**Kick-off: tracked pipe inspection crawler**

Our crews inspect box culverts and large sewers where people should not go in. Wheeled crawlers bog down in the silt there. We want a tethered tracked camera crawler that we build and repair ourselves, 60 a year.

**The job**
- Set the lens at half height in box culverts 650 to 850 mm high.
- Look right round the bore without limit, one turn within 20 s, and tilt 100° to each side of straight ahead.
- Straddle rubble 150 mm high and 200 mm wide.
- Drive at 0.25 m/s and pull 200 N of tether drag on the level.
- Carry 30 N of instruments on its back and a 0.5 kg scanner on the camera.

**Getting it in and out**
- Travelling size at most 1,050 x 500 x 450 mm (length, width, height). Aim for 40 kg.
- It goes down the shaft on a hook: 450 N.
- A dead crawler is hauled out by its tether: 2,500 N at the tail. The tracks must not lock.
- Driven against an obstacle, its front takes 350 N.

**Surroundings**
- Sewage, grit and flooding: IP68 at 8 m of water.

**What it must fit**
- Our reels: 8 mm tether with one pair for 110 V DC and data, plus an earth. The crawler may draw 400 W.
- Our wheel sets, for smaller pipes: six driven wheels, axles 180 mm apart, 15 mm bores with a 5 mm key and an M5 end screw. Two people must be able to take the tracks off at the van without opening any sealed space.

Please come back with a layout, the loads behind it and a plain list of what falls short.

The designer's answer:

## What the culvert asks of it

I size for 46 kg (450 N), because the hook load allows that much.

- **Pull:** 200 N of tether drag plus about 45 N of rolling resistance is 123 N a track. At the sprocket's 65.9 mm pitch radius that is 8.1 N·m.
- **Turning on the spot:** 0.6 x 450 N x 0.46 m / 4 = 31 N·m. Over tracks 386 mm apart that is 80 N a track.
- **Lens:** half height means 325 to 425 mm above the floor.

## A hull above the rubble

| Choice | Taken | Rejected | Why it loses |
|---|---|---|---|
| Hull height | Above the tracks, with a sloping chain case down to each | Hull axle in line with the track sprocket | The skid plate would be 38 mm above the floor; rubble needs 150 |
| Motors | Lengthwise in the hull, with bevel gears | Across the hull | A 146 mm motor with its 28.5 mm shaft makes the crawler about 496 wide, which leaves 4 mm |
| | | In the tracks | The wheel sets would need motors of their own |
| Tread | Roller chain with screwed-on pads | One moulded belt | A torn belt is replaced whole; a torn pad takes two screws |
| Lift | Parallelogram | Single arm | Raised by 60°, it would pitch lamps and roll axis by 60° |

The hull is 454 x 132 x 87 mm with 12 mm walls. Two 42 mm motors lie side by side in its 108 mm room. Three axles a side, 180 mm apart, are linked by an 05B chain for the wheel sets.

## From motor to pad

Gearhead 36:1, bevels 2:1 and drop chain 2:1 make 144:1. At 6,000 rpm the sprocket turns at 41.7 rpm. With 26 x 15.875 = 413 mm a turn, that is 0.287 m/s.

A 150 W motor gives 0.24 N·m, or 34 N·m at the sprocket before losses. I rate the drive at 12 N·m running and 25 peak, against the 8.1 needed straight on and 13.4 while turning under load.

At peak, the drop chain pulls 12.5 / 0.0199 = 628 N at its pinion. Each bevel pinion sees 572 N sideways, so a bearing right behind it takes that load and leaves the gearhead only the couple of an 11 mm overhang. The sprocket shaft runs in two 6004 bearings.

The track is a 10B chain of 84 links with 28 pads. The idler slides 20 mm forward, which takes up 40 / 1,333 = 3% of wear. A bogie with two road wheels cuts the longest unsupported lower run from 460 to 175 mm.

Four windows take 0.55 kg out of each track frame; with solid plates the crawler would weigh about 46 kg. The narrowest section left is 65 x 12 mm. Driven backward at peak, the chain pulls the idler with 2 x 380 N, 37 mm from the plate's middle: 28 N·m, or 18 MPa.

## Raising the camera

Arms of 222 mm swing 60° and lift the lens from 290 to 482 mm. About 5.1 kg at their ends, scanner included, needs 5.1 x 9.81 x 0.222 = 11 N·m when level. Two 120 N gas springs across the parallelogram supply about 10 of it. The drive is rated at 20 N·m, so it lifts even with both springs flat.

A single-start worm and 30-tooth wheel hold the height without a brake: the 4.8° lead angle is below the 6° friction angle at a coefficient of 0.1. A cone clutch slips at 35 N·m, before a bump breaks a tooth.

## Looking round

Roll is endless, so power and video pass a slip ring in the hollow spindle. Two angular contact bearings carry the head. Tilt is ±120° by a toothed belt.

A 0.5 kg scanner 50 mm off axis needs 0.25 N·m. Roll is rated at 0.8 N·m and tilt at 0.4. Each gearhead gives 0.5 N·m, times 3 on roll and 1.6 on tilt. Cone clutches slip at 1.35 and 0.7 N·m, which is about 0.45 at either gearhead. The zero magnets sit beyond the clutches, so each axis finds zero again after a slip.

## Keeping water out

Hull and head are separate gas-filled spaces, each with a fill valve and a pressure sensor. Static joints have O-rings or gaskets; the lens window is bonded in. The hull axles, track, lift and roll shafts run in twin-lip seals on hardened, ground lands; the tilt trunnions have PTFE glide rings.

With its track off, each drop case would stand open at its neck. A double-lip seal round the pinion shaft keeps it shut. It sits in the lid's own thickness, on a web of 2.8 mm. A housing 30 mm across inside the chain would be only 0.2 mm from the plates, which come to 19.9 x cos(180° / 13) - 4.1 = 15.2 mm from the axis.

The lift cable makes one loose turn under the arm cover, which pays out as the arms rise. Leads to the tilting camera pass through a hollow trunnion.

## Pieces, materials and processes

At 60 a year most pieces are machined from stock. Only the pads, 3,360 a year, earn a mould.

| Pieces | Material | Process, and what it asks of the shape |
|---|---|---|
| Hull, lift gearbox, head carrier, drop cases | 6061-T6 | Milled, anodised; rounded pocket corners |
| Axle carriers, bearing housings | 6061-T6 | Turned; spigot, bearing and seal seats in one chucking |
| Track frames, track arms, skid plate | 6061-T6 | Cut from plate; flat outlines |
| Track sprockets | 7075-T6 | Milled, hard anodised |
| Sealed shafts, spindle, tilt trunnions | 420 stainless | Turned; lands hardened and ground |
| Worm | 42CrMo4 | Turned; thread runs out in chamfers |
| Road sprockets, chain rails, shoes | Acetal | Milled from sheet |
| Pads | TPU over 304 plates | Injection moulded; 3° draft, holes that key the plate |
| Arm and rear covers | 5052-H32 | Cut flat, four folds |
| Head guard | 304 rod, 8 mm | Bent |

Motors, bevel gears, worm wheel, chains, bearings, seals, gas springs, cameras, lamps, slip ring and power modules are bought.

## Building and servicing it

The lift gearbox goes on first, screwed from inside the hull, then the chain rails and the brake chopper. Axles follow from the sides, then chains, motors and the other electronics from below. The tail block and the belly plate close the room. Head and lift come next.

Each track is built on its own frame and slides on to a neck and a trunnion. A pointed hexagon finds the drive by itself. Two set screws and one M8 screw hold the unit, and hull and drop cases stay sealed when it comes off.

## Check against the brief

| Target | Verdict |
|---|---|
| 1,050 x 500 x 450 mm | Met: 922 x 430 x 395, bend spring included |
| 40 kg | Missed: about 45 kg estimated; to be weighed. 5 kg must come off, plus what the changes below add, and where has to be worked out; grip then needs 200 / 392 = 0.51 |
| Hook, 450 N | Met in strength: bridge screws carry 450 x 19.3 / 8 / 2 = 543 N each with prying, 38 MPa, and the bridge's ears bend at 543 x 11 / 96 = 62 MPa, where 304 yields at about 205. The bare crawler comes to about 439 N, a margin of 11 N that only weighing can confirm; instruments and scanner would make it about 474 N, so they come off first. Nobody below can refit them, so this misses until the crawler weighs 40 kg: 392 + 35 = 427 N |
| Lens at 325 to 425 mm | Met: 290 to 482 |
| Full turn in 20 s, tilt 100° | Met: 3 x 60 / 10 rpm = 18 s, 120° |
| Rubble 150 x 200 mm | Met: 191 high, 234 wide |
| 0.25 m/s | Met: 0.287 |
| 200 N pull | Torque met; grip needs a friction of 200 / 439 = 0.46, and 0.51 at 40 kg, to be tested on slime, and in silt, where the tracks press with 439 / (2 x 460 x 44) = 0.011 MPa |
| 400 W | Met while running: 105 W at the sprockets / 0.6 assumed efficiency, plus about 45 W for lift, lamps and cameras, is 220 W, or 244 W with 0.9 assumed for the converter. Peak torque at full speed would draw 454 W, so the control board holds both drives together to 300 W at 48 V. That still misses: with the 12 V rail at its full 5 A it is (300 + 60) / 0.9 = 400 W, before that rail's own regulator loses any. The 300 W limit must come down, by as much as the measured losses ask |
| Tether, 2,500 N | Four M5 tail screws see 2,500 / 4 / 14.2 = 44 MPa, where 304 yields at about 205; the plug, its socket and the tether's resin anchor are to be tested |
| Dead tracks roll | No brake fitted; drag through 144:1 to be tested |
| Front, 350 N | To be tested with the lift folded: the guard's span sees at most 350 x 106 / 4 / 50.3 = 184 MPa, but the push runs 137 mm below the upper pivots, so the two lower arms pass 350 x 137 / 44 = 1,090 N through their pivot screws. Missed with it raised: the clutch slips at 35 / (0.222 x sin 60°) = 182 N. A larger clutch and worm wheel, under a taller gearbox and arm cover, must hold 350 x 0.222 x sin 60° = 67 N·m. The lower pivot screws then pass √(1,090² + ((1,090 - 350) x tan 60°)²) = 1,680 N, so they are to be tested raised too |
| 30 N on the back | To be tested on the 2 mm rear cover |
| 0.5 kg on the camera | Missed: two M3 threads in each flat of the pod hold a scanner's bracket, but only 60 x 50 x 25 mm = 75 cm³ ahead of the bezel stays clear of the guard and the head through 100° of tilt each way, and 0.5 kg at an assumed 2 g/cm³ fills 250 cm³. Guard and tilt drive have to be worked out round the crews' scanner. With a scanner on, the control board stops tilt at 100°. Tilt has 0.15 N·m left for its seals, which is to be tested |
| IP68 at 8 m | To be tested |
| Tracks off without opening a sealed space | Met: hull and drop cases stay shut behind their shaft seals. Only the coupling between those seals is bared, with no chain or bearing beside it; it is wiped before the track goes back on. A unit weighs less than half of the 45 kg, so two people share under 23 kg |
| Six wheels | Missed: four axles take them, on 15 mm seats with a 5 mm key and an M5 thread. The rear two end in the track coupling and need another axle, fitted with the belly open. They must end like the other four, under a coupling and neck that unscrew with the hull sealed. The neck needs screws of its own for that, as its present ones also hold the axle carrier in the hull |
| 8 mm tether, one pair and an earth | Met: 8 mm sealing grommet, four-pole socket |
| 60 a year | Processes suit it; not costed |

Two more weak spots remain. The gap between arm cover and lower arms closes as the lift rises, and the one between lower arms and hull closes to 10 mm as it sinks, so hands must stay away. Flexible guards would rub on the gas springs close beside the cover, and would have to stretch by 482 - 290 = 192 mm. Instead, the control board runs the lift only while a button at the surface unit is held, and stops it 0.5 s after the link fails. Outside the pipe, whoever holds the button must see both gaps, and the tether is unplugged before anyone reaches in. The worm's hold under vibration needs a test.

## Too much on the hook, too little in the clutch

The model that follows doesn't yet have the other 5 kg taken off, the larger lift clutch and worm wheel, the lower power limit for the track drives, the rear axles' ends for the wheel sets, or room for a scanner. All of them must be made before release, the weight and the clutch first.

design.py (build123d, millimetres) builds the pieces and their assembly, and ends with product, the parts list, where each made piece names the folder of its shop programs. Part 1 of 4:

FILE: design.py
"""Tethered pipe inspection crawler on its track kit, with a folding lift and a roll-and-tilt camera head."""

from functools import cache
from math import acos, asin, atan, atan2, cos, degrees, hypot, pi, radians, sin, sqrt, tan

from build123d import *


UP, DOWN, FORE, AFT, LEFT, RIGHT = (0, 0, 1), (0, 0, -1), (-1, 0, 0), (1, 0, 0), (0, -1, 0), (0, 1, 0)
SIDES = (-1, 1)
CUT = Mode.SUBTRACT

# Fits and threads
SLIP = 0.04  # play of a spigot or hub seat, off the shaft
PRESS, PIN_PRESS = 0.03, 0.04  # interference of a small hub, and of a pin in aluminium
SNUG = 0.01  # interference of a bearing's seat
LEAD_IN, EDGE_BREAK = 0.5, 0.3
DOWEL_PLAY, DOWEL_SLOT = 0.02, 0.3  # the second dowel of a pair finds a slot that points at the first: its play across, and each way along
RELIEF = 2  # a bore is so much wider where its O-ring passes a cross hole
PITCH = {2: 0.4, 2.5: 0.45, 3: 0.5, 4: 0.7, 5: 0.8, 6: 1, 8: 1.25, 12: 1.5, 20: 1.5, 24: 1.5}
CLEARANCE = {2: 2.4, 2.5: 2.9, 3: 3.4, 4: 4.5, 5: 5.5, 6: 6.6, 8: 9}
COUNTERBORE = {2: 4.3, 3: 6, 4: 7.5, 5: 9.5, 6: 11}
GROOVE = {1: (1.4, 0.75, 0.75), 1.5: (2, 1.15, 1.25), 2: (2.7, 1.5, 1.5)}  # O-ring cord: width of its groove, depth in a face, depth in a spigot
GASKET, GASKET_GAP = 1, 0.8  # sheet of 50 Shore A, free and squeezed


def pitch_radius(pitch, teeth):
    return pitch / 2 / sin(pi / teeth)


def circle_of(radius, count, start=45):
    return [(radius * cos(radians(start + 360 * k / count)), radius * sin(radians(start + 360 * k / count))) for k in range(count)]


def mirrored(*points):
    """Each point, and its twin across the x axis."""
    return [(x, s * y) for x, y in points for s in SIDES]


def shifted(points, *middles):
    """The points about each middle."""
    return [(x + u, y + v) for x, y in middles for u, v in points]


# Hull, about the underside's point below the middle axle
HULL_Z = 211
HULL_FRONT, HULL_REAR, HULL_HALF, HULL_HIGH, HULL_EDGE = -224, 230, 66, 87, 8
HULL_MID, HULL_LONG = (HULL_FRONT + HULL_REAR) / 2, HULL_REAR - HULL_FRONT
FACET, FACET_LONG = 20, 96
WALL, CEILING, ROOM_CORNER = 12, 73, 10
AXLE_STEP, AXLE_HIGH = 180, 38
AXLES = (-AXLE_STEP, 0, AXLE_STEP)
BELLY, BELLY_GRIP, BELLY_POCKET = 8, 3.8, (410, 88, 3)
BELLY_SEAL = (HULL_LONG - 2 * WALL + 4.6, 2 * (HULL_HALF - WALL) + 4.6, ROOM_CORNER + 2.3)
BELLY_SCREWS = mirrored(*[(HULL_MID + 82 * (k - 2.5), HULL_HALF - 5) for k in range(6)], (HULL_FRONT + 5, 24), (HULL_REAR - 5, 24))
TAIL_HIGH, TAIL_LONG, TAIL_SIZE, TAIL_BORE, TAIL_GRIP = AXLE_HIGH, 38, 68, 20, 9
TAIL_SCREWS = mirrored((-22, 22), (22, 22))
CLAMP_X, CLAMP_LONG, CLAMP_THICK, CLAMP_HOOK, CLAMP_TOP, CLAMP_SCREW_HIGH = 68, 52, 26, 12, 111, 58
SKID, SKID_HALF, SKID_REAR = 8, 70, 190
SKID_SCREWS = mirrored(*[(CLAMP_X + d, HULL_HALF + CLAMP_THICK / 2) for d in (-14, 14)])

# Electrics under the ceiling: middle, size and screws
CONVERTER_AT, CONVERTER_SIZE, CONVERTER_SCREWS = (-171, 0), (58, 61, 13), [(-24, -25), (24, 25)]
MODEM_AT, MODEM_SIZE, MODEM_SCREWS = (-121, 0), (30, 56, 13), [(0, -23), (0, 23)]
SERVO_AT, SERVO_SIZE, SERVO_SCREWS = mirrored((-72, 17)), (56, 32, 13), [(-24, 0), (24, 0)]
MODULE_SCREWS = shifted(CONVERTER_SCREWS, CONVERTER_AT) + shifted(MODEM_SCREWS, MODEM_AT) + shifted(SERVO_SCREWS, *SERVO_AT)
CHOPPER_AT, CHOPPER_SIZE, CHOPPER_SCREWS = (78, 0), (72, 38, 12), [(-30, 0), (30, 0)]
EARTH_AT, EARTH_TAG = (207, 0), 0.8
BOARD, BOARD_X, BOARD_SIZE, BOARD_DROP = 1.6, -121, (160, 84), 25
BOARD_SCREWS = mirrored((-75, 37.5), (0, 37.5), (75, 37.5))
BOARD_PLUGS = {"supply": (-69, 10), "lift cable": (63, -19), "lift motor": (67, 20), "rear camera": (67, 0), "modem": (52, 0), "left drive": (54, 24), "right drive": (42, -24)}

# Track drive in the hull
MOTOR_Y, MOTOR_D, MOTOR_PILOT, MOTOR_SCREWS = 21.5, 42, 25, circle_of(17.5, 4)
BEVEL_MODULE, BEVEL_TEETH, BEVEL_FACE = 1.5, (18, 36), 9
MOTOR_SHAFT, MOTOR_SHAFT_END, MOTOR_KEY = 10, 28.5, (17.5, 27.5)
# A flanged 6900 bearing right behind each pinion takes its side load and its thrust off the gearhead
PINION_BACK, PINION_NOSE, PINION_BOSS, PINION_FLANGE = 17, (13.8, 0.5), 27, (25, 1.5)
BULKHEAD_BACK, BULKHEAD, BULKHEAD_HALF, BULKHEAD_FOOT = 48, 8, 43.5, (58, 42)
BULKHEAD_SCREWS, BULKHEAD_DOWELS = [(25, 0), *mirrored((42, 14))], [(14, 0), (52, 0)]

# Stations along an axle, outward from the hull's side
CARRIER_IN, CARRIER_FLANGE, CARRIER_NOSE, CARRIER_D, CARRIER_FLANGE_D, CARRIER_GRIP = -9, 7, 20, 44, 76, 2.8
CARRIER_SCREWS = circle_of(30, 4)
AXLE_SHOULDER, AXLE_SEAT, AXLE_END, BEVEL_END = 11, 15, -18.9, -35
CLIP_D, CLIP_THICK, CLIP_COLLAR = 12, 1.3, 3.4  # DIN 6799, and how far an axle stands out of what the clip holds
LIP_SEAL, NOSE_SEAL = 7, 15.5  # width of a twin-lip seal; station of the O-ring between carrier and neck
HULL_CHAIN, HULL_CHAIN_AT = dict(pitch=8, roller=5, inner=3, outer=7.6, plate=7.1), -17.5  # ISO 606 05B
HULL_TEETH, HULL_LINKS = 16, 106
RAIL_SIZE, RAIL_SCREWS, RAIL_GRIP = (76, 9, 10.7), [(-27, 0), (27, 0)], 6
RAILS = mirrored((0, HULL_HALF + HULL_CHAIN_AT))
CEILING_SCREWS = MODULE_SCREWS + shifted(BOARD_SCREWS, (BOARD_X, 0)) + shifted(CHOPPER_SCREWS, CHOPPER_AT) + shifted(RAIL_SCREWS, *RAILS)
CAP_D, CAP_IN, CAP_SEAT, CAP_OUT = 68, 8, 21, 30
NECK_FLANGE, NECK_SHOULDER, NECK_SPIGOT = 13, 29.5, 30
NECK_GROOVE, NECK_STEP, NECK_SEAL, NECK_END = 36, 42.5, 47.5, 51.5
COUPLING_AT, COUPLING_HEX, COUPLING_LONG = 40, 13, 14
LID, CASE_IN, CASE_FLOOR, CASE_OUT = 5, 59, 77, 84
CASE_TOP, CASE_FOOT, CASE_WALL, CASE_SCREW_INSET, CASE_SEAL_INSET = 37, 57, 10, 3.8, 7.65
DROP_CHAIN, DROP_CHAIN_AT, DROP_FACE = dict(pitch=9.525, roller=6.35, inner=5.72, outer=12, plate=8.2), 68, 65.4  # ISO 606 06B
DROP_TEETH, DROP_LINKS = (13, 26), 68
COVER_SCREWS, COVER_BOSS = circle_of(18, 3, 0), (24, 18, 7.5)
PINION_SEAL, PINION_SEAL_AT = (20, 26, 4), 54.8  # in the lid's own thickness, it keeps the case shut while its track is off
HOUSING_IN, HOUSING_D, HOUSING_SHOULDER, HOUSING_FLANGE, HOUSING_SCREWS = 80, 50, 104, 11.5, circle_of(33, 4)
FRAME_OUT, SPROCKET_IN, SPROCKET_OUT, TRACK_AT = 96, 114, 133, 127

# Track: ISO 606 10B chain with a pad on every third link
TRACK_CHAIN = dict(pitch=15.875, roller=10.16, inner=9.65, outer=17, plate=14.7)
TRACK_TEETH, ROAD_TEETH, TRACK_LINKS, TOOTH_WIDE = 26, 13, 84, 9
TOOTH_RELIEF = (7.5, 2)  # ISO 606: each side of a tooth tapers over that height, by so much
TRACK_SPAN = (TRACK_LINKS - TRACK_TEETH) / 2 * TRACK_CHAIN["pitch"]
PAD_LONG, PAD_WIDE, PAD_LOW, PAD_TOP, PAD_EDGE = 45, 44, 4.5, 26, 3.5
TAB, TAB_TOP, TAB_HOLE, PAD_SCREWS = (14, 47.6, 1.7), 10.3, 5.3, mirrored((0, 15.9))  # K1 attachment of a 10B chain
PAD_PLATE, PAD_STRAP = (16, 41, 4), 12.8  # the pad closes under its plate between the tabs
PAD_KEYS, PAD_KEY = [(0, 8 * k) for k in (-1, 0, 1)], (5, 7)  # countersunk holes that the pad fills like rivets
TRACK_Z = PAD_TOP + pitch_radius(TRACK_CHAIN["pitch"], TRACK_TEETH)
ROAD_Z = PAD_TOP + pitch_radius(TRACK_CHAIN["pitch"], ROAD_TEETH)
FRAME_Z, FRAME_R = 103, 74.5
FRAME_WINDOWS = [(-202.5, 141, 105, 46), (-180, 54, 150, 24), (-37, 65, 70, 46), (78, 65, 120, 46)]  # middle and size; they save weight
SLIDER_ENDS, SLIDER_HIGH, SLIDER_OUT, SLIDER_SCREWS = (-20, 115), 36, 118, [(32, 0), (56, 0)]
TONGUE_ENDS, TONGUE_WIDE, TONGUE_DEEP, TENSION = (15, 100), 14, 6, (-20, 5)  # 20 forward take up 3% of wear
JACK_AT, JACK_GAP, JACK_THREAD = 107, 20, 43
POST_SIZE, POST_SCREWS = (13, 64, 20), mirrored((0, 20))
POST_X = -TRACK_SPAN / 2 + SLIDER_ENDS[1] + JACK_GAP + POST_SIZE[0] / 2
IDLER_IN, IDLER_OUT, IDLER_BEARINGS = 112, 136, 121
IDLER_SEAL, SLIDER_STEP = (20, 30), (25, IDLER_IN - 1)  # the slider steps down under the hub's sealed end
BOGIE_X, BOGIE_Z, BOGIE_HALF, BOGIE_SWING = TRACK_CHAIN["pitch"] / 2, 112, 4 * TRACK_CHAIN["pitch"], 5
ROCKER_WIDE, ROCKER_LOW, ROCKER_TOP, ROCKER_BOSS = 24, -5, 7, 17
FORK_SIZE, FORK_GAP, FORK_SCREWS = 40, 16, (-10, 10)
STOP_D = 12
STOP_Z = BOGIE_Z + (ROCKER_TOP + STOP_D / 2 + BOGIE_HALF * sin(radians(BOGIE_SWING))) / cos(radians(BOGIE_SWING))

# Drop case, from the rear axle down to the drive sprocket
AXLE_Z, DROP = HULL_Z + AXLE_HIGH, 230
DROP_ANGLE = degrees(asin((TRACK_Z - AXLE_Z) / DROP))
HULL_X = TRACK_SPAN / 2 - DROP * cos(radians(DROP_ANGLE)) - AXLE_STEP
CASE_TAPER = asin((CASE_FOOT - CASE_TOP) / DROP)
CASE_FLANK = (CASE_TOP - CASE_SCREW_INSET) / cos(CASE_TAPER)
CASE_SCREWS = [
    *circle_of(CASE_TOP - CASE_SCREW_INSET, 6, 0)[2:5],
    *mirrored(*[(x, CASE_FLANK + x * tan(CASE_TAPER)) for x in (36, 98, 160, 222)]),
    *[(DROP + x, y) for x, y in circle_of(CASE_FOOT - CASE_SCREW_INSET, 8, -45)[:3]]]
CASE_DOWELS = [(x, s * (CASE_FLANK + x * tan(CASE_TAPER))) for s, x in zip(SIDES, (60, 200))]
CASE_PIN = 52  # from the sprocket's axis to the dowel that clocks the case on the track frame
# A shoe bends the drop chain's lower run until it is taut; its screw has 20 more to give, for 0.9% of wear
SHOE_SIZE, SHOE_CROWN, SHOE_HOLE, SHOE_PUSH, SHOE_LIFT = (40, 17.6, 8.5), 60, 4, 5.7, 0.3

# Front arm: circles (x, z, radius) that its outline runs round, and its screws
TRUNNION_X, TRUNNION_D, TRUNNION_STEP, TRUNNION_PILOT, TRUNNION_GRIP, ARM_IN = -AXLE_STEP / 2, 68, 34, 30, 9, 72
TRUNNION_SCREWS, EYE_AT = circle_of(27.5, 4), 16
ARM_FLOAT, ARM_SLOT = 0.4, 1  # the case's neck places the track unit, so the arm's eye floats so far to each side, and fore and aft
TRUNNION_END = CASE_OUT + ARM_FLOAT
ARM_AT = (HULL_X + TRUNNION_X, AXLE_Z)
ARM_ROUNDS = [(0, 0, 27), (130, -103, 24), (162, -99, 26), (112, -39, 30)]
ARM_SCREWS, ARM_DOWELS = [(120, -91), (162, -89), (136, -109)], [(100, -84), (176, -102)]
ARM_KEY_X, ARM_KEY_SIZE, ARM_KEY_SCREWS = -120, (46, 12, 16), [(-12, 0), (12, 0)]
ARM_KEY_Z = FRAME_Z + FRAME_R + ARM_KEY_SIZE[1] / 2

# Lift, about the point of the hull's top below its pivots
LIFT_LOW, LIFT_HIGH, LIFT_ARM, LIFT_RANGE = 22, 66, 222, 60
BOX_FRONT, BOX_STEP, BOX_REAR, BOX_HALF, BOX_NOSE, BOX_TOP = -47, 19, 190, 41, 74, 84
BOX_SCREWS = mirrored((52, 26), (108, 26), (164, 26))
BOX_SEAL, BOX_SEAL_X = (BOX_REAR - BOX_FRONT - 11, 71, 13), (BOX_FRONT + BOX_REAR) / 2
BOX_GLAND, REAR_CAMERA_HIGH = (19, 20), 58
BOX_POCKET, BOX_POCKET_AT = (134, 46, 16), (115, 43)
WORM_MODULE, WORM_D, WORM_WHEEL_TEETH = 1.5, 18, 30
WORM_SLOPE = asin(WORM_MODULE / WORM_D)
WORM_LEAD = pi * WORM_MODULE / cos(WORM_SLOPE)
WORM_HIGH = LIFT_LOW + WORM_D / 2 + WORM_WHEEL_TEETH * WORM_LEAD / 2 / pi
WORM_THREAD, WORM_FRONT, WORM_REAR, WORM_SHOULDER = 10, -24, 24, 13.5
# A cap sets the worm's bearings through shims, to 0.01 of preload. The motor's sleeve drives a tang with 0.5 of end play, so no thrust reaches the gearhead
WORM_SHIM, WORM_CAP_D, WORM_CAP_SCREWS, WORM_TANG = 0.5, 38, mirrored((0, 14)), (9, 4, 5.5)  # the tang's diameter, thickness and length
LIFT_MOTOR_AT, LIFT_MOTOR_SHAFT, LIFT_MOTOR_GRIP, LIFT_MOTOR_SCREWS = 50, 20, 19, circle_of(14, 2, 0)
LIFT_MOTOR_COUNTERBORE = 6.5  # DIN 974 for M3
SLEEVE_D, SLEEVE_ENDS, SLEEVE_GRUBS = 14, (25, 46), (35, 41)
WHEEL_WIDE, WHEEL_D, LIFT_BEARING, LIFT_SEAL = 14, 49.6, 12.5, (15, 26)
# The wheel sits on a greased cone. The disc spring's 2600 N let it slip at 35 N m, before a bump on the raised head bends a tooth
CLUTCH_D, CLUTCH_ANGLE, CLUTCH_END, CLUTCH_SEAT, CLUTCH_STEP, CLUTCH_PIN_AT, CLUTCH_THREAD = 33, 10, 27, 17, -4, 21, -21
CLUTCH_SPRING, CLUTCH_NUT = (20.4, 40, 1.5, 1.8), (32, 9.6)  # bore, outside, thickness and fitted height; outside and height
LIMIT_MAGNET, LIMIT_SENSORS = (180 + LIFT_RANGE / 2, 14), [(s * 9, -14) for s in SIDES]  # angle and station on the hub, places under the bracket
BRACKET_ENDS, BRACKET_HALF, BRACKET_LOW, BRACKET_EAR, BRACKET_TOP = (-26.5, 27.5), 19, -13, -5, 14.5
BRACKET_WIDE, BRACKET_SCREWS = 57, mirrored((-14, 24.5), (20, 24.5))
BRACKET_WINDOW, BRACKET_DOWELS, BRACKET_DOWEL_IN = (-18, 18, 23), mirrored((3, 24.5)), 7
LIFT_ARM_IN, LOWER_ARM, UPPER_ARM, LIFT_SQUARE = 42, (24, 8), (18, 8.5), 11
SHEET, COVER_HALF, COVER_TOP, COVER_EDGE = 2, 52.5, 86, 10
ARM_COVER_SKIRT, ARM_COVER_NOSE, ARM_COVER_SCREWS = 52, 10, (-30, -105, -180)
REAR_COVER_ENDS, REAR_COVER_SKIRT, REAR_COVER_NOTCH = (BOX_STEP, 197), 8, (13, 68, 3)
REAR_COVER_SLOTS, REAR_COVER_HOLES, REAR_COVER_HOLE = [(41, 54, 34, 10), (82, 54, 32, 10)], [(30, 18), (54, 18)], 9
REAR_COVER_SCREWS, BRIDGE_X, BRIDGE_SCREWS = mirrored((176, 26)), 30, mirrored((0, 25))
BRIDGE_SIZE, SADDLE_SIZE = (16, 62, 6), (27, 28, 10.5)
RING_WIRE, RING_INSIDE, RING_PLAY = 6, (37, 40), 0.3
RING_X = BRIDGE_X + BRIDGE_SIZE[0] / 2 + RING_PLAY + RING_WIRE / 2
SPRING_Y, SPRING_BARREL, SPRING_EYE = 61.5, 140, 8
BUFFERS = mirrored((-190, LIFT_ARM_IN + LOWER_ARM[1] / 2))  # the folded lift rests on them

# Head carrier, about the roll axis at its rear face
HEAD_Z, LUG_X = 290, 13
CARRIER_X = HULL_X - LIFT_ARM - LUG_X
LUG_LOW, LUG_HIGH = (HULL_Z + HULL_HIGH + z - HEAD_Z for z in (LIFT_LOW, LIFT_HIGH))
BLOCK, BLOCK_OUTLINE = 39, [(30, 96), (52, 54), (52, -44), (62, -54), (62, -70), (58, -74)]
SHOULDER_STEP, LUG_THICK, LUG_TOP = 16, 16, LUG_HIGH + 8
BLOCK_REBATE = (4, 12)  # passes the hull's nose as the lift rises
LAMPS = [(s * 21, 67) for s in SIDES]
SPINDLE_SCREWS, SPINDLE_SINK, SPINDLE_GRIP = [(s * y, z) for y, z in ((27, 5), (20, -19)) for s in SIDES], 6, 12
JUNCTION_Z, JUNCTION_LID, JUNCTION_ROOM, JUNCTION_THICK = 42, (48, 90), (28, 72), 5
JUNCTION_DEEP, JUNCTION_PLUG, JUNCTION_PLUG_Z = 24, (12, 16, 20), 56  # the plug stands above the gland, with room for the cores' loop below
HEAD_VALVE, AIR_GROOVE, FORK_VENT = (-14, BLOCK_OUTLINE[1][0], 36), (2, 0.8), (6.5, 57.3)  # the head's own fill valve, and the air's way from it to the pod
JUNCTION_SCREWS = [(s * 19.5, z) for z in (-36, 0, 36) for s in SIDES]
GUARD_ROD, GUARD_HALF, GUARD_Z, GUARD_LONG, GUARD_BEND, GUARD_IN = 8, 53, -63, 206, 14, 28
GUARD_HOLE = CLEARANCE[GUARD_ROD]  # takes the bent rod's span within 1 each way; a set screw holds each leg against its hole's top

# Head, along z from its rear face, with y up
HEAD_D, HEAD_FLAT, HEAD_LONG = 94, 43, 151
NOTCH_AT, NOTCH_HALF, NOTCH_CORNER, TILT_AT, TILT_RANGE = 63, 28.5, 6.5, 106, 120
HEAD_BORE, HEAD_CAP, HEAD_DISC, HEAD_ROOM, HEAD_CEILING = 78, 16, 19, 59.5, 33.5
HEAD_SCREW_AT, HEAD_STEP, HEAD_SEAL_AT = 4.5, 7.5, 12
SPINDLE_FLANGE, GEAR_AT, GEAR_WIDE, ROLL_BEARINGS, SPINDLE_END, SPINDLE_BORE = -9, 10, 5, 18, 36, 12.5
ROLL_SEAL, ROLL_CLIP = (25, 35), (33.7, 1.3)  # the retaining ring's groove is that of DIN 472, for a bore of 32
NUT_THICK, NUT_NECK, NUT_HOLES = 4, 2, mirrored((0, 13))
# Roll gear and tilt pulley sit on greased cones like the lift's. Disc springs of 118 and 145 N let them slip at 1.35 and 0.7 N m,
# which is 0.45 N m at each gearhead
ROLL_CONE, ROLL_CONE_AT, ROLL_SPRING = 25, GEAR_AT + 0.3, (22.4, 34.6, 0.5, 0.7)
TILT_CONE, TILT_SPRING_AT, TILT_SPRING = 11.4, 39.9, (6.2, 12.5, 0.35, 0.5)
ROLL_INDEX, TILT_INDEX, TILT_INDEX_DEEP = (12.6, 0), (0, -14), 7.5  # magnets that mark the zero of roll and tilt
HEAD_X = CARRIER_X - BLOCK + SPINDLE_SINK + SPINDLE_FLANGE
ROLL_MODULE, ROLL_TEETH = 0.8, (51, 17)
ROLL_MOTOR_X = -ROLL_MODULE * sum(ROLL_TEETH) / 2
HEAD_POSTS, HEAD_BOARD_AT, SMALL_MOTOR_SCREWS = mirrored((-15, 26), (15, 26)), 37, mirrored((0, 5.5))
SMALL_MOTOR = (16, 39)
HEAD_PLUGS = {"slip ring": (0, -17), "roll motor": (-22.5, -15), "tilt motor": (26, 0), "camera": (16, -15)}
TILT_MOTOR_AT, BELT_FLOOR, BELT_ROOM, BELT_AT, TILT_TEETH = 50.1, 36, (9, 12), 39.5, (20, 32)  # the 164 belt lies just taut
FORK_COVER, FORK_COVER_SIZE, FORK_COVER_AT, FORK_SEAL = 3, (37, 146), 75, 2
FORK_COVER_SCREWS = [(s * x, z - FORK_COVER_AT) for x, z in ((9, 30), (15.3, 68), (9, 124)) for s in SIDES]
POD_R, POD_HALF, POD_HIGH, POD_ROUND, POD_FACE, POD_BLEND = 38, 34, 28, 39, 21, 14
POD_BORE, POD_FLOOR, POD_STEP, POD_SCREW_AT, POD_GRIP = 42, -28, 14.3, 17, 7
POD_SEAT, TILT_FLANGE = POD_HIGH - 0.5, (16.5, 0.8)  # floor of a thrust washer's recess; a tilt bearing's flange
TILT_SPIGOT, TILT_SPIGOT_SEAL = 8.5, 22.7  # each trunnion's seat in the pod, and its O-ring
TILT_SEAL = (10, 15, 2.2)  # housing of ISO 7425-2
FIN_STEP, FIN_GROOVE, FIN_DEEP, FIN_ENDS = 7, 3, 2, (-25, 10)
BEZEL_D, BEZEL_FACE, RETAINER, RETAINER_SCREWS = 54, 36, 2, circle_of(23.8, 4)
BEZEL_REAR, BEZEL_SEAL_AT, LED_AT, WINDOW_D, WINDOW, LED_RING, LED_WIRE = 8.5, 10.8, 28, 40, 3, (33, 20), (13.4, 3.6)
HOOD_D, HOOD_GAP, LENS_WINDOW = 21, 0.5, (18, 2)
CAMERA_SCREWS, CAMERA_SCREW_AT = mirrored((0, 11.5)), 25
SCANNER_SCREWS = mirrored((13, 12))  # (z, y) in each flat of the pod, for a scanner's bracket


# ---------------------------------------------------------------- places

def facing(way, *points):
    return [Plane(point, z_dir=way).location for point in points]


def above(points, z):
    return facing(UP, *[(x, y, z) for x, y in points])


def below(points, z):
    return facing(DOWN, *[(x, y, z) for x, y in points])


def side(s, x, z, angle=0):
    """A frame on the hull's left (-1) or right (1) side, with z outward and x at that angle above level."""
    return Plane((x, s * HULL_HALF, z), x_dir=(cos(radians(angle)), 0, sin(radians(angle))), z_dir=(0, s, 0)).location


def upright(s, station, x=0, z=0, angle=0):
    """A frame at that station with y up on both sides, for pieces that are alike on both faces."""
    return Pos(x, s * (HULL_HALF + station), z) * Rot(90, 0, 0) * Rot(0, 0, angle)


def polar(radius, angle):
    return Vector(radius * cos(radians(angle)), radius * sin(radians(angle)))


# ---------------------------------------------------------------- sections and outlines

def polygon(points, plane=Plane.XY):
    return plane * Face(Wire.make_polygon([Vector(*p) for p in points]))


def stepped(start, steps, sign, edge):
    """The (r, z) line of an outside (sign 1) or a bore (-1). A step is (diameter, end) or (diameter, end diameter, end); free corners are chamfered."""
    radii = [(step[0] / 2, step[-2] / 2) for step in steps]
    groove = [0 < k < len(steps) - 1 and sign * radii[k][0] < min(sign * radii[k - 1][1], sign * radii[k + 1][0]) for k in range(len(steps))]
    line = []
    for k, ((r0, r1), step) in enumerate(zip(radii, steps)):
        ends = []
        for r, z, other, way in ((r0, start, k - 1, 1), (r1, step[-1], k + 1, -1)):
            inner = 0 <= other < len(steps)
            rise = sign * (r - radii[other][way > 0]) if inner else 9
            c = min(edge, round(rise / 4, 1), round((step[-1] - start) / 3, 1)) if r and r0 == r1 and rise > 0 and not (inner and groove[other]) else 0
            ends += [(r - sign * c, z), (r, z + way * c)][::way]
        line, start = line + ends, step[-1]
    return line


def section(start, outside, inside=(), edge=LEAD_IN):
    """The half section of a round piece along z."""
    line = stepped(start, outside, 1, edge) + stepped(start, inside or [(0, outside[-1][-1])], -1, edge)[::-1]
    return polygon([p for p, q in zip(line, line[1:] + line[:1]) if p != q], Plane.XZ)


def sealed(d, at, end, cord=2):
    """The steps of a spigot for a bore d, with an O-ring groove about z = at."""
    wide, _, deep = GROOVE[cord]
    return [(d - SLIP, at - wide / 2), (d - 2 * deep, at + wide / 2), (d - SLIP, end)]


def round_about(rounds):
    """The outline that runs anticlockwise round circles (x, y, radius)."""
    ways = [degrees(atan2(b[1] - a[1], b[0] - a[0]) - acos((a[2] - b[2]) / hypot(b[0] - a[0], b[1] - a[1]))) for a, b in zip(rounds, rounds[1:] + rounds[:1])]
    arcs = []
    for (x, y, r), start, end in zip(rounds, ways[-1:] + ways, ways):
        arcs.append([Vector(x, y) + polar(r, start + (end - start) % 360 * k / 2) for k in range(3)])
    return Face(Wire([edge for a, b in zip(arcs, arcs[1:] + arcs[:1]) for edge in (Edge.make_three_point_arc(*a), Edge.make_line(a[2], b[0]))]))


def repeated(edges, count):
    return Face(Wire([edge.rotate(Axis.Z, 360 * k / count) for k in range(count) for edge in edges]))


def flipped(*points):
    return [Vector(p.X, -p.Y) for p in points]


def tip_radius(chain, teeth):
    return pitch_radius(chain["pitch"], teeth) + 0.28 * chain["pitch"]


def sprocket_outline(chain, teeth):
    """Roller chain teeth, with a seat on the x axis."""
    pitch, step = chain["pitch"], 360 / teeth
    r, seat = pitch_radius(pitch, teeth), chain["roller"] / 2 + 0.12
    tip, flank, here, there = tip_radius(chain, teeth), pitch - seat, polar(r, 0), polar(r, step)
    angle = step - degrees(acos((tip**2 + r**2 - flank**2) / (2 * tip * r)))
    foot, top = here + (there - here) * (seat / pitch), polar(tip, angle)
    rising = [foot, there + ((foot + top) / 2 - there).normalized() * flank, top]
    arcs = [flipped(*rising)[::-1], [*flipped(foot), polar(r - seat, 0), foot], rising, [top, polar(tip, step / 2), polar(tip, step - angle)]]
    return repeated([Edge.make_three_point_arc(*arc) for arc in arcs], teeth)


def track_teeth(teeth, z):
    """A track sprocket's plate about the height z, with the sides of its teeth tapered."""
    tip, half, (high, deep) = tip_radius(TRACK_CHAIN, teeth), TOOTH_WIDE / 2, TOOTH_RELIEF
    extrude(Pos(0, 0, z) * sprocket_outline(TRACK_CHAIN, teeth), half, both=True)
    for s in SIDES:
        wedge = [(tip - 2 * high, half + deep), (tip + high, half - 2 * deep), (tip + high, half + deep)]
        revolve(polygon([(r, z + s * h) for r, h in wedge], Plane.XZ), Axis.Z, mode=CUT)


def gear_outline(module, teeth, backlash):
    """Involute teeth at 20 degrees, with a tooth on the x axis."""
    r, pressure = module * teeth / 2, radians(20)
    base, tip, root = r * cos(pressure), r + module, r - 1.25 * module

    def flank(radius):
        roll = acos(min(base / radius, 1))
        return polar(radius, degrees((pi * module - 2 * backlash) / (4 * r) + tan(pressure) - pressure - tan(roll) + roll))

    falling, foot = [flank(tip), flank(r), flank(max(base, root))], flank(root)
    gap = [foot, polar(root, 180 / teeth), flipped(foot)[0].rotate(Axis.Z, 360 / teeth)]
    edges = [Edge.make_three_point_arc(*arc) for arc in (flipped(*falling), [*flipped(falling[0]), polar(tip, 0), falling[0]], falling, gap)]
    if base > root:
        edges += [Edge.make_line(falling[2], foot), Edge.make_line(*flipped(falling[2], foot))]
    return repeated(edges, teeth)


def chain_pins(chain, teeth, span, links, angle, push=0):
    """The pins of a chain round wheels at x = 0 and x = span, from a seat of the second at that angle; and the angle of a seat of the first.
    The middle of its lower run is pushed in by `push`."""
    r1, r2 = (pitch_radius(chain["pitch"], z) for z in teeth)
    wrap = 90 + degrees(asin((r2 - r1) / span))
    far, near, centre = teeth[1] * wrap / 180, teeth[0] * (1 - wrap / 180), Vector(span, 0)
    run, first, pins, seat = (links - far - near) / 2, (angle + wrap) * teeth[1] / 360, [], 0
    for k in range(links):
        s = (first + k) % links
        if s <= far:
            pins.append(centre + polar(r2, s * 360 / teeth[1] - wrap))
        elif far + run <= s <= far + run + near:
            seat = wrap + (s - far - run) * 360 / teeth[0]
            pins.append(polar(r1, seat))
        else:
            way, t = (1, (s - far) / run) if s < far + run else (-1, (links - s) / run)
            pins.append((centre + polar(r2, way * wrap)) * (1 - t) + polar(r1, way * wrap) * t - polar(push * (way < 0) * (1 - abs(2 * t - 1)), -wrap))
    return pins, seat


# ---------------------------------------------------------------- holes, each along -z from its place

class Cutter(BasePartObject):
    """A round hole through (diameter, depth) points."""

    def __init__(self, *points):
        line = [(0, points[0][1]), *points, (0, points[-1][1])]
        outline = polygon([(d / 2, -z) for k, (d, z) in enumerate(line) if k == 0 or line[k - 1] != (d, z)], Plane.XZ)
        super().__init__(Solid.revolve(outline, 360, Axis.Z), mode=CUT)


def drill_point(d, depth):
    return [(d, depth), (0, depth + d / 2 / tan(radians(59)))]


def drilled(d, depth, blind=False):
    Cutter((d, 0), *(drill_point(d, depth) if blind else [(d, depth)]))


def bored(d, depth):
    Cutter((d + 2 * LEAD_IN, 0), (d, LEAD_IN), (d, depth))


def relieved(d, step, depth):
    """A bore for a spigot with an O-ring: wider as far as the step, so that the ring passes the cross holes unsqueezed."""
    Cutter((d + RELIEF + 2 * LEAD_IN, 0), (d + RELIEF, LEAD_IN), (d + RELIEF, step), (d, step + RELIEF / 2), (d, depth))


def tapped(size, depth):
    """A blind thread, with its core hole two pitches deeper."""
    core = round(size - PITCH[size], 2)
    Cutter((size, 0), (size, depth), (core, depth), *drill_point(core, depth + 2 * PITCH[size]))


def counterbored(size, sunk, depth, edge=0):
    Cutter((COUNTERBORE[size] + 2 * edge, 0), (COUNTERBORE[size], edge), (COUNTERBORE[size], sunk), (CLEARANCE[size], sunk), (CLEARANCE[size], depth))


def countersunk(size, depth):
    head = 2.24 * size
    Cutter((head, 0), (CLEARANCE[size], (head - CLEARANCE[size]) / 2), (CLEARANCE[size], depth))


def hole_and_slot(dowels, d, z, depth):
    """A reamed hole places the piece on the first dowel, and a slot clocks it on the second."""
    first, second = (Vector(*at) for at in dowels)
    ends = [second + (second - first).normalized() * (s * DOWEL_SLOT) for s in SIDES]
    with Locations(*above(dowels[:1], z)):
        drilled(d, depth)
    extrude(Pos(0, 0, z) * round_about([(end.X, end.Y, (d + DOWEL_PLAY) / 2) for end in ends]), depth, dir=DOWN, mode=CUT)


KEYWAY = {3: (1.8, 1.4), 5: (3, 2.3), 6: (3.5, 2.8)}  # DIN 6885: depth in the shaft and in the hub


def key_place(seat, size, z):
    """The floor of a shaft's keyway, on its +x side."""
    return Plane((seat / 2 - KEYWAY[size][0], 0, z), x_dir=UP, z_dir=AFT)


def shaft_keyway(seat, size, z0, z1):
    outline = round_about([(s * (z1 - z0 - size) / 2, 0, size / 2 - SNUG) for s in SIDES])
    extrude(key_place(seat, size, (z0 + z1) / 2) * outline, size, dir=AFT, mode=CUT)


def hub_keyway(seat, size, z0, z1):
    reach = seat / 2 + KEYWAY[size][1]
    extrude(polygon([(0, -size / 2), (reach, -size / 2), (reach, size / 2), (0, size / 2)], Plane.XY.offset(z0)), z1 - z0, dir=UP, mode=CUT)


def flatted_bore(d, z0, z1):
    """A hole for a motor shaft with a flat 0.5 deep on its +x side."""
    with BuildSketch(Plane.XY.offset(z0)) as hole:
        Circle(d / 2)
        with Locations((d / 2 - 0.5, 0)):
            Rectangle(1, d, align=(Align.MIN, Align.CENTER), mode=CUT)
    extrude(hole.sketch, z1 - z0, mode=CUT)


def cord_groove(size, plane):
    """A face groove for 2 mm cord along a rounded rectangle, sunk under the plane."""
    wide, deep, _ = GROOVE[2]
    with BuildSketch(plane) as groove:
        RectangleRounded(size[0] + wide, size[1] + wide, size[2] + wide / 2)
        RectangleRounded(size[0] - wide, size[1] - wide, size[2] - wide / 2, mode=CUT)
    extrude(groove.sketch, -deep, mode=CUT)


def hexagon(across, z0, z1, mode=Mode.ADD):
    extrude(polygon(circle_of(across / 2 / cos(pi / 6), 6, 0), Plane.XY.offset(z0)), z1 - z0, dir=UP, mode=mode)


def top_edges(part):
    return part.faces().sort_by(Axis.Z)[-1].outer_wire().edges()


# ---------------------------------------------------------------- hull

def make_hull():
    with BuildPart() as hull:
        with BuildSketch():
            with Locations((HULL_MID, 0)):
                RectangleRounded(HULL_LONG, 2 * HULL_HALF, HULL_EDGE + 2)
        extrude(amount=HULL_HIGH)
        chamfer(top_edges(hull), HULL_EDGE)
        for s in SIDES:
            corner = [(s * (HULL_HALF - FACET), HULL_HIGH), (s * HULL_HALF, HULL_HIGH - FACET), (s * HULL_HALF, HULL_HIGH)]
            extrude(polygon(corner, Plane.YZ.offset(TRUNNION_X)), FACET_LONG / 2, both=True, mode=CUT)
        with BuildSketch():  # the dry room, open below
            with Locations((HULL_MID, 0)):
                RectangleRounded(HULL_LONG - 2 * WALL, 2 * (HULL_HALF - WALL), ROOM_CORNER)
        extrude(amount=CEILING, mode=CUT)
        with BuildSketch(Plane.XY.offset(CEILING)):  # way up into the lift gearbox
            RectangleRounded(68, 56, ROOM_CORNER)
        extrude(amount=HULL_HIGH - CEILING, mode=CUT)
        axles = [side(s, x, AXLE_HIGH) for s in SIDES for x in AXLES]
        with Locations(*axles):
            bored(CARRIER_D, 0.2 - CARRIER_IN)
            drilled(32, WALL)
        with Locations(*[axle * at for axle in axles for at in above(CARRIER_SCREWS, 0)]):
            tapped(4, 8.5)
        trunnions = [side(s, TRUNNION_X, AXLE_HIGH) for s in SIDES]
        with Locations(*trunnions):
            bored(TRUNNION_PILOT, 3.5)
        with Locations(*[trunnion * at for trunnion in trunnions for at in above(TRUNNION_SCREWS, 0)]):
            tapped(5, 8.2)
        with Locations(*[side(s, CLAMP_X, CLAMP_SCREW_HIGH) for s in SIDES]):
            tapped(5, 8.2)
        with Locations(*facing(AFT, (HULL_REAR, 0, TAIL_HIGH))):
            bored(TAIL_BORE, WALL)
        with Locations(*facing(AFT, *[(HULL_REAR, y, TAIL_HIGH + z) for y, z in TAIL_SCREWS])):
            tapped(5, 8.2)
        with Locations(*below(BELLY_SCREWS, 0)):
            tapped(4, 8)
        with Locations(*below(CEILING_SCREWS, CEILING)):
            tapped(3, 7)
        with Locations(*below(shifted(BULKHEAD_SCREWS, (AXLE_STEP - BULKHEAD_BACK, 0)), CEILING)):
            tapped(5, 9.5)
        with Locations(*below(shifted(BULKHEAD_DOWELS, (AXLE_STEP - BULKHEAD_BACK, 0)), CEILING)):
            drilled(6 - PRESS, 9, blind=True)
        with Locations(*below([EARTH_AT], CEILING), *above(BUFFERS, HULL_HIGH)):
            tapped(4, 8.5)
        with Locations(*above(BOX_SCREWS, HULL_HIGH)):
            drilled(CLEARANCE[5], HULL_HIGH - CEILING)
    return hull.part


def make_belly_plate():
    with BuildPart() as plate:
        with BuildSketch():
            with Locations((HULL_MID, 0)):
                RectangleRounded(HULL_LONG, 2 * HULL_HALF, HULL_EDGE + 2)
        extrude(amount=-BELLY)
        cord_groove(BELLY_SEAL, Plane((HULL_MID, 0, 0)))
        with BuildSketch(Plane((HULL_MID, 0, 0))):
            RectangleRounded(*BELLY_POCKET[:2], ROOM_CORNER)
        extrude(amount=-BELLY_POCKET[2], mode=CUT)
        with Locations(*below(BELLY_SCREWS, -BELLY)):
            counterbored(4, BELLY - BELLY_GRIP, BELLY, EDGE_BREAK)
    return plate.part


def make_axle_carrier():
    """The groove in its nose takes the neck's O-ring, or under a hub cap the labyrinth's grease."""
    with BuildPart() as carrier:
        outside = [*sealed(CARRIER_D, CARRIER_IN / 2, 0), (CARRIER_FLANGE_D, CARRIER_FLANGE), *sealed(CARRIER_D, NOSE_SEAL, CARRIER_NOSE)]
        revolve(section(CARRIER_IN, outside, [(35 - SNUG, AXLE_SHOULDER), (30, AXLE_SHOULDER + 0.5 + LIP_SEAL), (21, CARRIER_NOSE)]), Axis.Z)
        with Locations(*above(CARRIER_SCREWS, CARRIER_FLANGE)):
            counterbored(4, CARRIER_FLANGE - CARRIER_GRIP, CARRIER_FLANGE)
    return carrier.part


def axle_steps(clip):
    """An axle from its inner end to its shoulder, with the groove for a clip behind that station."""
    return [(AXLE_SEAT - SLIP, clip - CLIP_THICK - 0.05), (CLIP_D, clip), (AXLE_SEAT - SLIP, CARRIER_IN + 0.2), (17 + SNUG, AXLE_SHOULDER)]


def make_wheel_axle():
    end = CAP_OUT - 0.2
    with BuildPart() as axle:
        revolve(section(AXLE_END - CLIP_COLLAR, [*axle_steps(AXLE_END), (20, CAP_SEAT), (AXLE_SEAT - SLIP, end)]), Axis.Z)
        shaft_keyway(AXLE_SEAT, 5, CARRIER_IN - 8.5, CARRIER_IN - 0.5)
        shaft_keyway(AXLE_SEAT, 5, CAP_SEAT + 0.4, end + 3)
        with Locations((0, 0, end)):
            tapped(5, 12)
    return axle.part


DRIVE_AXLE_END = COUPLING_AT + COUPLING_LONG
DRIVE_AXLE_STEPS = [*axle_steps(BEVEL_END), (20, COUPLING_AT), (15.2, DRIVE_AXLE_END - 3), (15.2, 10, DRIVE_AXLE_END)]


def make_drive_axle():
    """Its pointed hexagon finds the pinion shaft's socket as the track unit slides on."""
    with BuildPart() as axle:
        revolve(section(BEVEL_END - CLIP_COLLAR, DRIVE_AXLE_STEPS), Axis.Z)
        shaft_keyway(AXLE_SEAT, 5, CARRIER_IN - 23, CARRIER_IN - 1)
        with BuildSketch(Plane.XY.offset(COUPLING_AT)):
            Circle(12)
            RegularPolygon((COUPLING_HEX - 0.1) / 2, 6, major_radius=False, mode=CUT)
        extrude(amount=COUPLING_LONG, mode=CUT)
    return axle.part


def make_chain_rail():
    """Keeps the hull chain's upper run down in the middle axle's sprocket; z points down from the ceiling."""
    with BuildPart() as rail:
        Box(*RAIL_SIZE, align=(Align.CENTER, Align.CENTER, Align.MIN))
        chamfer(top_edges(rail).filter_by(Axis.Y), 3)
        with Locations(*above(RAIL_SCREWS, RAIL_SIZE[2])):
            counterbored(3, RAIL_SIZE[2] - RAIL_GRIP, RAIL_SIZE[2])
    return rail.part


def make_hub_cap():
    with BuildPart() as cap:
        outside = [(CAP_D, CAP_IN + 7), (CAP_D, CAP_D - 12, CAP_SEAT + 2), (CAP_D - 12, 30, CAP_OUT)]
        revolve(section(CAP_IN, outside, [(CARRIER_D + 1, CAP_SEAT), (AXLE_SEAT, CAP_OUT)]), Axis.Z)
        hub_keyway(AXLE_SEAT, 5, CAP_SEAT, CAP_OUT)
        with Locations(*above(circle_of(28, 4), CAP_OUT)):
            drilled(7, CAP_OUT - CAP_IN)
    return cap.part


def make_motor_bulkhead():
    top = CEILING - AXLE_HIGH
    with BuildPart() as bulkhead:
        with BuildSketch(Plane.YZ):
            with Locations((0, top)):
                Rectangle(2 * BULKHEAD_HALF, top + MOTOR_D / 2 + 2, align=(Align.CENTER, Align.MAX))
        extrude(amount=BULKHEAD)
        with BuildSketch(Plane.XY.offset(top)):
            Rectangle(*BULKHEAD_FOOT, align=(Align.MIN, Align.CENTER))
        extrude(amount=-BULKHEAD)
        with BuildSketch(Plane.YZ):  # bosses for the pinions' bearings
            with Locations(*[(s * MOTOR_Y, 0) for s in SIDES]):
                Circle(PINION_BOSS / 2)
        extrude(amount=PINION_BACK - PINION_FLANGE[1])
        with Locations(*facing(FORE, *[(0, s * MOTOR_Y, 0) for s in SIDES])):
            bored(MOTOR_PILOT, 3.5)
        with Locations(*facing(AFT, *[(PINION_BACK - PINION_FLANGE[1], s * MOTOR_Y, 0) for s in SIDES])):
            bored(22 - SNUG, PINION_BACK)
        with Locations(*facing(FORE, *[(0, s * MOTOR_Y + y, z) for s in SIDES for y, z in MOTOR_SCREWS])):
            drilled(CLEARANCE[4], BULKHEAD)
        with Locations(*above(BULKHEAD_SCREWS, top)):
            drilled(CLEARANCE[5], BULKHEAD)
        hole_and_slot(BULKHEAD_DOWELS, 6, top, BULKHEAD)
    return bulkhead.part


def make_control_board():
    with BuildPart() as board:
        with BuildSketch():
            RectangleRounded(*BOARD_SIZE, 3)
            with Locations(*BOARD_SCREWS):
                Circle(1.6, mode=CUT)
        extrude(amount=BOARD)
    return board.part


def make_tail_block():
    with BuildPart() as block:
        with BuildSketch() as outline:
            Rectangle(TAIL_SIZE, TAIL_SIZE)
            chamfer(outline.vertices(), 7)
        extrude(amount=TAIL_LONG)
        chamfer(top_edges(block), 2)
        with Locations((0, 0, TAIL_LONG)):  # M24 x 1.5 for the socket
            Cutter((24, 0), (24, 15), (22.5, 15), (22.5, TAIL_LONG))
        with BuildSketch():
            Circle(16 + GROOVE[2][0] / 2)
            Circle(16 - GROOVE[2][0] / 2, mode=CUT)
        extrude(amount=GROOVE[2][1], mode=CUT)
        with Locations(*above(TAIL_SCREWS, TAIL_LONG)):
            counterbored(5, TAIL_LONG - TAIL_GRIP, TAIL_LONG)
        with Locations(*facing(RIGHT, (0, TAIL_SIZE / 2, 14))):  # fill valve and its passage
            tapped(8, 10)
            drilled(3, TAIL_SIZE / 2)
    return block.part


def make_tether_sleeve():
    """Anchors the tether's aramid in resin, and holds its grommet and the bend spring."""
    with BuildPart() as sleeve:  # the resin isn't drawn
        revolve(section(0, [(30, 36), (30, 19, 50)]), Axis.Z)
        with Locations(*below([(0, 0)], 0)):  # M20 x 1.5 for the plug
            Cutter((20, 0), (20, 13), (18.5, 13), (18.5, 24))
        with Locations((0, 0, 50)):
            bored(13, 26)
    return sleeve.part


def make_hull_clamp():
    """Hooks over the hull's edge and holds the skid plate; x along the hull, y outward from its side."""
    with BuildPart() as clamp:
        with BuildSketch(Plane.YZ) as outline:
            Polygon((0, -BELLY), (CLAMP_THICK, -BELLY), (CLAMP_THICK, CLAMP_TOP - 8), (CLAMP_THICK - 8, CLAMP_TOP), (-CLAMP_HOOK, CLAMP_TOP),
                    (-CLAMP_HOOK, HULL_HIGH), (0, HULL_HIGH), align=None)
            fillet([v for v in outline.vertices() if abs(v.X) < 0.1 and v.Y > 0], 8.5)
        extrude(amount=CLAMP_LONG / 2, both=True)
        with Locations(*facing(RIGHT, (0, CLAMP_THICK, CLAMP_SCREW_HIGH))):
            counterbored(5, CLAMP_THICK - 18, CLAMP_THICK)
        with Locations(*below([(x - CLAMP_X, y - HULL_HALF) for x, y in SKID_SCREWS if y > 0], -BELLY)):
            tapped(6, 14)
    return clamp.part


def make_skid_plate():
    front, rear, ear = CLAMP_X - CLAMP_LONG / 2, CLAMP_X + CLAMP_LONG / 2, HULL_HALF + CLAMP_THICK
    half = [(front, ear), (rear, ear), (rear + ear - SKID_HALF, SKID_HALF), (SKID_REAR, SKID_HALF)]
    with BuildPart() as plate:
        with BuildSketch() as outline:
            Polygon(*[(x, -y) for x, y in half], *half[::-1], align=None)
            fillet(outline.vertices(), 6)
            with Locations(*SKID_SCREWS):
                Circle(CLEARANCE[6] / 2, mode=CUT)
        extrude(amount=SKID)
    return plate.part


# ---------------------------------------------------------------- drop case and arm

def case_outline(inset=0):
    return round_about([(0, 0, CASE_TOP - inset), (DROP, 0, CASE_FOOT - inset)])


def case_port(s):
    """The middle of a flank of the case, in the chain's plane, with z outward."""
    out = polar(1, s * (90 + degrees(CASE_TAPER)))
    return Plane(Vector(DROP / 2, 0, DROP_CHAIN_AT) + out * (CASE_TOP + CASE_FOOT) / 2, x_dir=out.rotate(Axis.Z, 90), z_dir=out).location


def neck_screws(radius):
    return [at for s in SIDES for at in facing((0, s, 0), (0, s * radius, NECK_GROOVE))]


def make_case_neck():
    wide = NECK_SPIGOT + RELIEF - SLIP
    with BuildPart() as neck:
        groove = [(wide, NECK_GROOVE - 3.2), (NECK_SPIGOT, NECK_GROOVE + 3.2), (wide, NECK_STEP - 0.3)]  # for the lid's set screws
        outside = [(CARRIER_FLANGE_D, NECK_FLANGE), (51, NECK_SHOULDER), *groove, *sealed(NECK_SPIGOT, NECK_SEAL, NECK_END, 1.5)]
        revolve(section(CARRIER_FLANGE, outside, [(CARRIER_D + 1.5, CARRIER_D, CARRIER_FLANGE + 2), (CARRIER_D, CARRIER_NOSE + 1), (22, NECK_END)]), Axis.Z)
        with Locations(*above(CARRIER_SCREWS, NECK_FLANGE)):
            drilled(CLEARANCE[4], NECK_FLANGE - CARRIER_FLANGE)
    return neck.part

def make_drop_case():
    """One case for both sides: the lower port takes the shoe's screw, the upper one the grease plug."""
    wide, deep, _ = GROOVE[2]
    groove = case_outline(CASE_SEAL_INSET - wide / 2).cut(case_outline(CASE_SEAL_INSET + wide / 2))
    with BuildPart() as case:
        extrude(Pos(0, 0, CASE_IN) * case_outline(), CASE_OUT - CASE_IN, dir=UP)
        chamfer(top_edges(case), 1.5)
        extrude(Pos(0, 0, CASE_IN) * case_outline(CASE_WALL), CASE_FLOOR - CASE_IN, dir=UP, mode=CUT)
        with Locations((0, 0, CASE_OUT)):
            bored(28 - SNUG, CASE_OUT - CASE_FLOOR)
        with Locations(*above(COVER_SCREWS, CASE_OUT)):
            tapped(3, 4)
        with Locations((DROP, 0, CASE_OUT)):
            bored(HOUSING_D, CASE_OUT - HOUSING_IN + 0.3)
            drilled(38, CASE_OUT - CASE_FLOOR)
        with Locations(*below([(DROP + x, y) for x, y in HOUSING_SCREWS], CASE_FLOOR)):
            countersunk(6, CASE_OUT - CASE_FLOOR)
        with Locations(*below(CASE_SCREWS, CASE_IN)):
            tapped(3, 8)
        extrude(Pos(0, 0, CASE_IN) * groove, deep, dir=UP, mode=CUT)
        with Locations(*below(CASE_DOWELS, CASE_IN)):
            drilled(3 - PRESS, 7, blind=True)
        with Locations((DROP + CASE_PIN, 0, CASE_OUT)):
            drilled(5, 9, blind=True)
        with Locations(*[case_port(s) for s in SIDES]):
            drilled(8, CASE_WALL)
    return case.part


def make_case_lid():
    with BuildPart() as lid:
        extrude(Pos(0, 0, CASE_IN) * case_outline(), LID, dir=DOWN)
        with BuildSketch(Plane.XY.offset(NECK_SHOULDER)):
            Circle(CASE_TOP)
        extrude(amount=CASE_IN - LID - NECK_SHOULDER)

        with Locations(*below([(0, 0)], NECK_SHOULDER)):
            relieved(NECK_SPIGOT, NECK_STEP - NECK_SHOULDER, NECK_END + 0.5 - NECK_SHOULDER)
        with Locations((0, 0, CASE_IN)):  # seat of the pinion shaft's seal, and the shaft's way through the web behind it
            bored(PINION_SEAL[1], CASE_IN - PINION_SEAL_AT)
            drilled(22, CASE_IN - NECK_STEP)
        with Locations(*below(CASE_SCREWS, NECK_SHOULDER)):
            counterbored(3, CASE_IN - LID - NECK_SHOULDER, CASE_IN - NECK_SHOULDER)
        hole_and_slot(CASE_DOWELS, 3, CASE_IN, LID)
        with Locations(*neck_screws(CASE_TOP)):
            drilled(6, CASE_TOP - 10)
    return lid.part


def make_pinion_shaft():
    """Carries the drop pinion in the case's own bearing, and takes the drive axle in a hexagon socket."""
    start, end = COUPLING_AT + 0.5, CASE_OUT - 1.2
    with BuildPart() as shaft:
        revolve(section(start, [(20, DROP_FACE), (AXLE_SEAT - SLIP / 2, end)]), Axis.Z)
        with Locations(*below([(0, 0)], start)):
            Cutter((16, 0), (COUPLING_HEX, (16 - COUPLING_HEX) / 2), *drill_point(COUPLING_HEX, COUPLING_LONG + 3))
        hexagon(COUPLING_HEX, start, start + COUPLING_LONG, CUT)
        shaft_keyway(AXLE_SEAT, 5, DROP_FACE + 0.2, DROP_FACE + 10.2)
        with Locations((0, 0, end)):
            tapped(5, 12)
    return shaft.part


def make_chain_shoe():
    """Slides between the case's floor and lid; z points from its back to the chain."""
    long, wide, high = SHOE_SIZE
    with BuildPart() as shoe:
        with BuildSketch(Plane.XZ):
            Rectangle(long, high + 1, align=(Align.CENTER, Align.MIN))
            with Locations((0, high - SHOE_CROWN)):
                Circle(SHOE_CROWN, mode=Mode.INTERSECT)
        extrude(amount=wide / 2, both=True)
        with Locations(*below([(0, 0)], 0)):
            drilled(5.7, SHOE_HOLE)
    return shoe.part


def make_bearing_cover():
    """Holds a 6902 bearing in the drop case or the idler."""
    with BuildPart() as cover:
        revolve(section(-2 * GASKET_GAP, [(28 - 0.1, 0), (45, 6), COVER_BOSS], [(23, 3.6), (0, COVER_BOSS[-1])]), Axis.Z)
        with Locations(*above(COVER_SCREWS, 6)):
            countersunk(3, 6)
    return cover.part


def make_cover_gasket():
    with BuildPart() as gasket:
        with BuildSketch():
            Circle(45 / 2)
            Circle(28 / 2, mode=CUT)
            with Locations(*COVER_SCREWS):
                Circle(CLEARANCE[3] / 2, mode=CUT)
        extrude(amount=GASKET)
    return gasket.part


def make_bearing_housing():
    with BuildPart() as housing:
        outside = [*sealed(HOUSING_D, HOUSING_IN + 2, FRAME_OUT, 1.5), (80, FRAME_OUT + HOUSING_FLANGE), (48, SPROCKET_IN - 1)]
        revolve(section(HOUSING_IN, outside, [(42 - SNUG, HOUSING_SHOULDER), (35, HOUSING_SHOULDER + 0.5 + LIP_SEAL), (26, SPROCKET_IN - 1)]), Axis.Z)
        with Locations(*above(HOUSING_SCREWS, FRAME_OUT + HOUSING_FLANGE)):
            drilled(6, HOUSING_FLANGE)
    return housing.part


def make_sprocket_shaft():
    start, end = DROP_FACE + 0.2, SPROCKET_OUT - 0.2
    with BuildPart() as shaft:
        revolve(section(start, [(17 - SLIP, HOUSING_IN + 0.2), (20 + SNUG, HOUSING_SHOULDER), (25, SPROCKET_IN), (20 - SLIP, end)]), Axis.Z)
        shaft_keyway(17, 5, start - 3, DROP_FACE + 14.4)
        shaft_keyway(20, 6, SPROCKET_IN + 1, SPROCKET_IN + 17)
        with Locations(*below([(0, 0)], start), *above([(0, 0)], end)):
            tapped(6, 14)
    return shaft.part


def make_trunnion():
    with BuildPart() as trunnion:
        outside = [(TRUNNION_PILOT - SLIP, 0), (TRUNNION_D, TRUNNION_STEP), (44, ARM_IN - ARM_FLOAT), (TRUNNION_PILOT - SLIP, TRUNNION_END)]
        revolve(section(-3, outside), Axis.Z)
        with Locations(*below([(0, 0)], -3)):
            drilled(22, 50, blind=True)
        with Locations((0, 0, TRUNNION_END)):
            tapped(8, 18)
        with Locations(*above(TRUNNION_SCREWS, TRUNNION_STEP)):
            counterbored(5, TRUNNION_STEP - TRUNNION_GRIP, TRUNNION_STEP)
        with Locations(*facing(AFT, (TRUNNION_D / 2, 0, EYE_AT))):
            tapped(6, 14)
    return trunnion.part


def make_trunnion_cap():
    with BuildPart() as cap:
        revolve(section(0, [(40, 4), (40, 32, 7)]), Axis.Z)
        with Locations((0, 0, 7)):
            countersunk(8, 7)
    return cap.part


def arm_key_screws():
    return [(ARM_KEY_X + x - ARM_AT[0], ARM_KEY_Z + z - ARM_AT[1]) for x, z in ARM_KEY_SCREWS]


def make_track_arm():
    thick = CASE_OUT - ARM_IN
    with BuildPart() as arm:
        with BuildSketch():
            add(round_about(ARM_ROUNDS))
            SlotCenterToCenter(2 * ARM_SLOT, TRUNNION_PILOT, mode=CUT)
        extrude(amount=thick / 2, both=True)
        hole_and_slot(ARM_DOWELS, 6, thick / 2, thick)
        for d, points in ((CLEARANCE[8], ARM_SCREWS), (CLEARANCE[5], arm_key_screws())):
            with Locations(*above(points, thick / 2)):
                drilled(d, thick)
    return arm.part


def make_arm_key():
    """Sets the arm's weight on the edge of the track frame."""
    with BuildPart() as key:
        Box(*ARM_KEY_SIZE, align=(Align.CENTER, Align.CENTER, Align.MIN))
        chamfer(top_edges(key), 1.5)
        with Locations(*below(ARM_KEY_SCREWS, 0)):
            tapped(5, 10)
    return key.part


# ---------------------------------------------------------------- track unit

def make_track_frame():
    """One plate for both sides, about the point of the floor under the track's middle."""
    thick, drive, idler = FRAME_OUT - CASE_OUT, Vector(TRACK_SPAN / 2, TRACK_Z), Vector(-TRACK_SPAN / 2, TRACK_Z)
    slot = (TONGUE_ENDS[0] + TENSION[0], TONGUE_ENDS[1] + TENSION[1])
    holes = [
        (HOUSING_D, [(drive.X, drive.Y)]),
        (CLEARANCE[6], [tuple(drive + Vector(*p).rotate(Axis.Z, DROP_ANGLE))[:2] for p in HOUSING_SCREWS]),
        (5 - PRESS, [tuple(drive + polar(CASE_PIN, DROP_ANGLE))[:2]]),
        (6 - PRESS, [(ARM_AT[0] + x, ARM_AT[1] + z) for x, z in ARM_DOWELS]),
        (CLEARANCE[6], [(POST_X + x, TRACK_Z + z) for x, z in POST_SCREWS]),
        (16, [(BOGIE_X, BOGIE_Z)]),
        (STOP_D - PIN_PRESS, [(BOGIE_X + s * BOGIE_HALF, STOP_Z) for s in SIDES]),
        (8, [(ARM_AT[0] + x, ARM_AT[1] + z) for x, z in ARM_SCREWS])]
    with BuildPart() as frame:
        with BuildSketch():
            with Locations((0, FRAME_Z)):
                SlotCenterToCenter(TRACK_SPAN, 2 * FRAME_R)
            with Locations(idler + Vector(sum(slot) / 2, 0)):
                SlotOverall(slot[1] - slot[0], TONGUE_WIDE, mode=CUT)
            for x, z, long, high in FRAME_WINDOWS:
                with Locations((x, z)):
                    RectangleRounded(long, high, 8, mode=CUT)
        extrude(amount=thick / 2, both=True)
        for d, points in holes:
            with Locations(*above(points, thick / 2)):
                drilled(d, thick)
    return frame.part
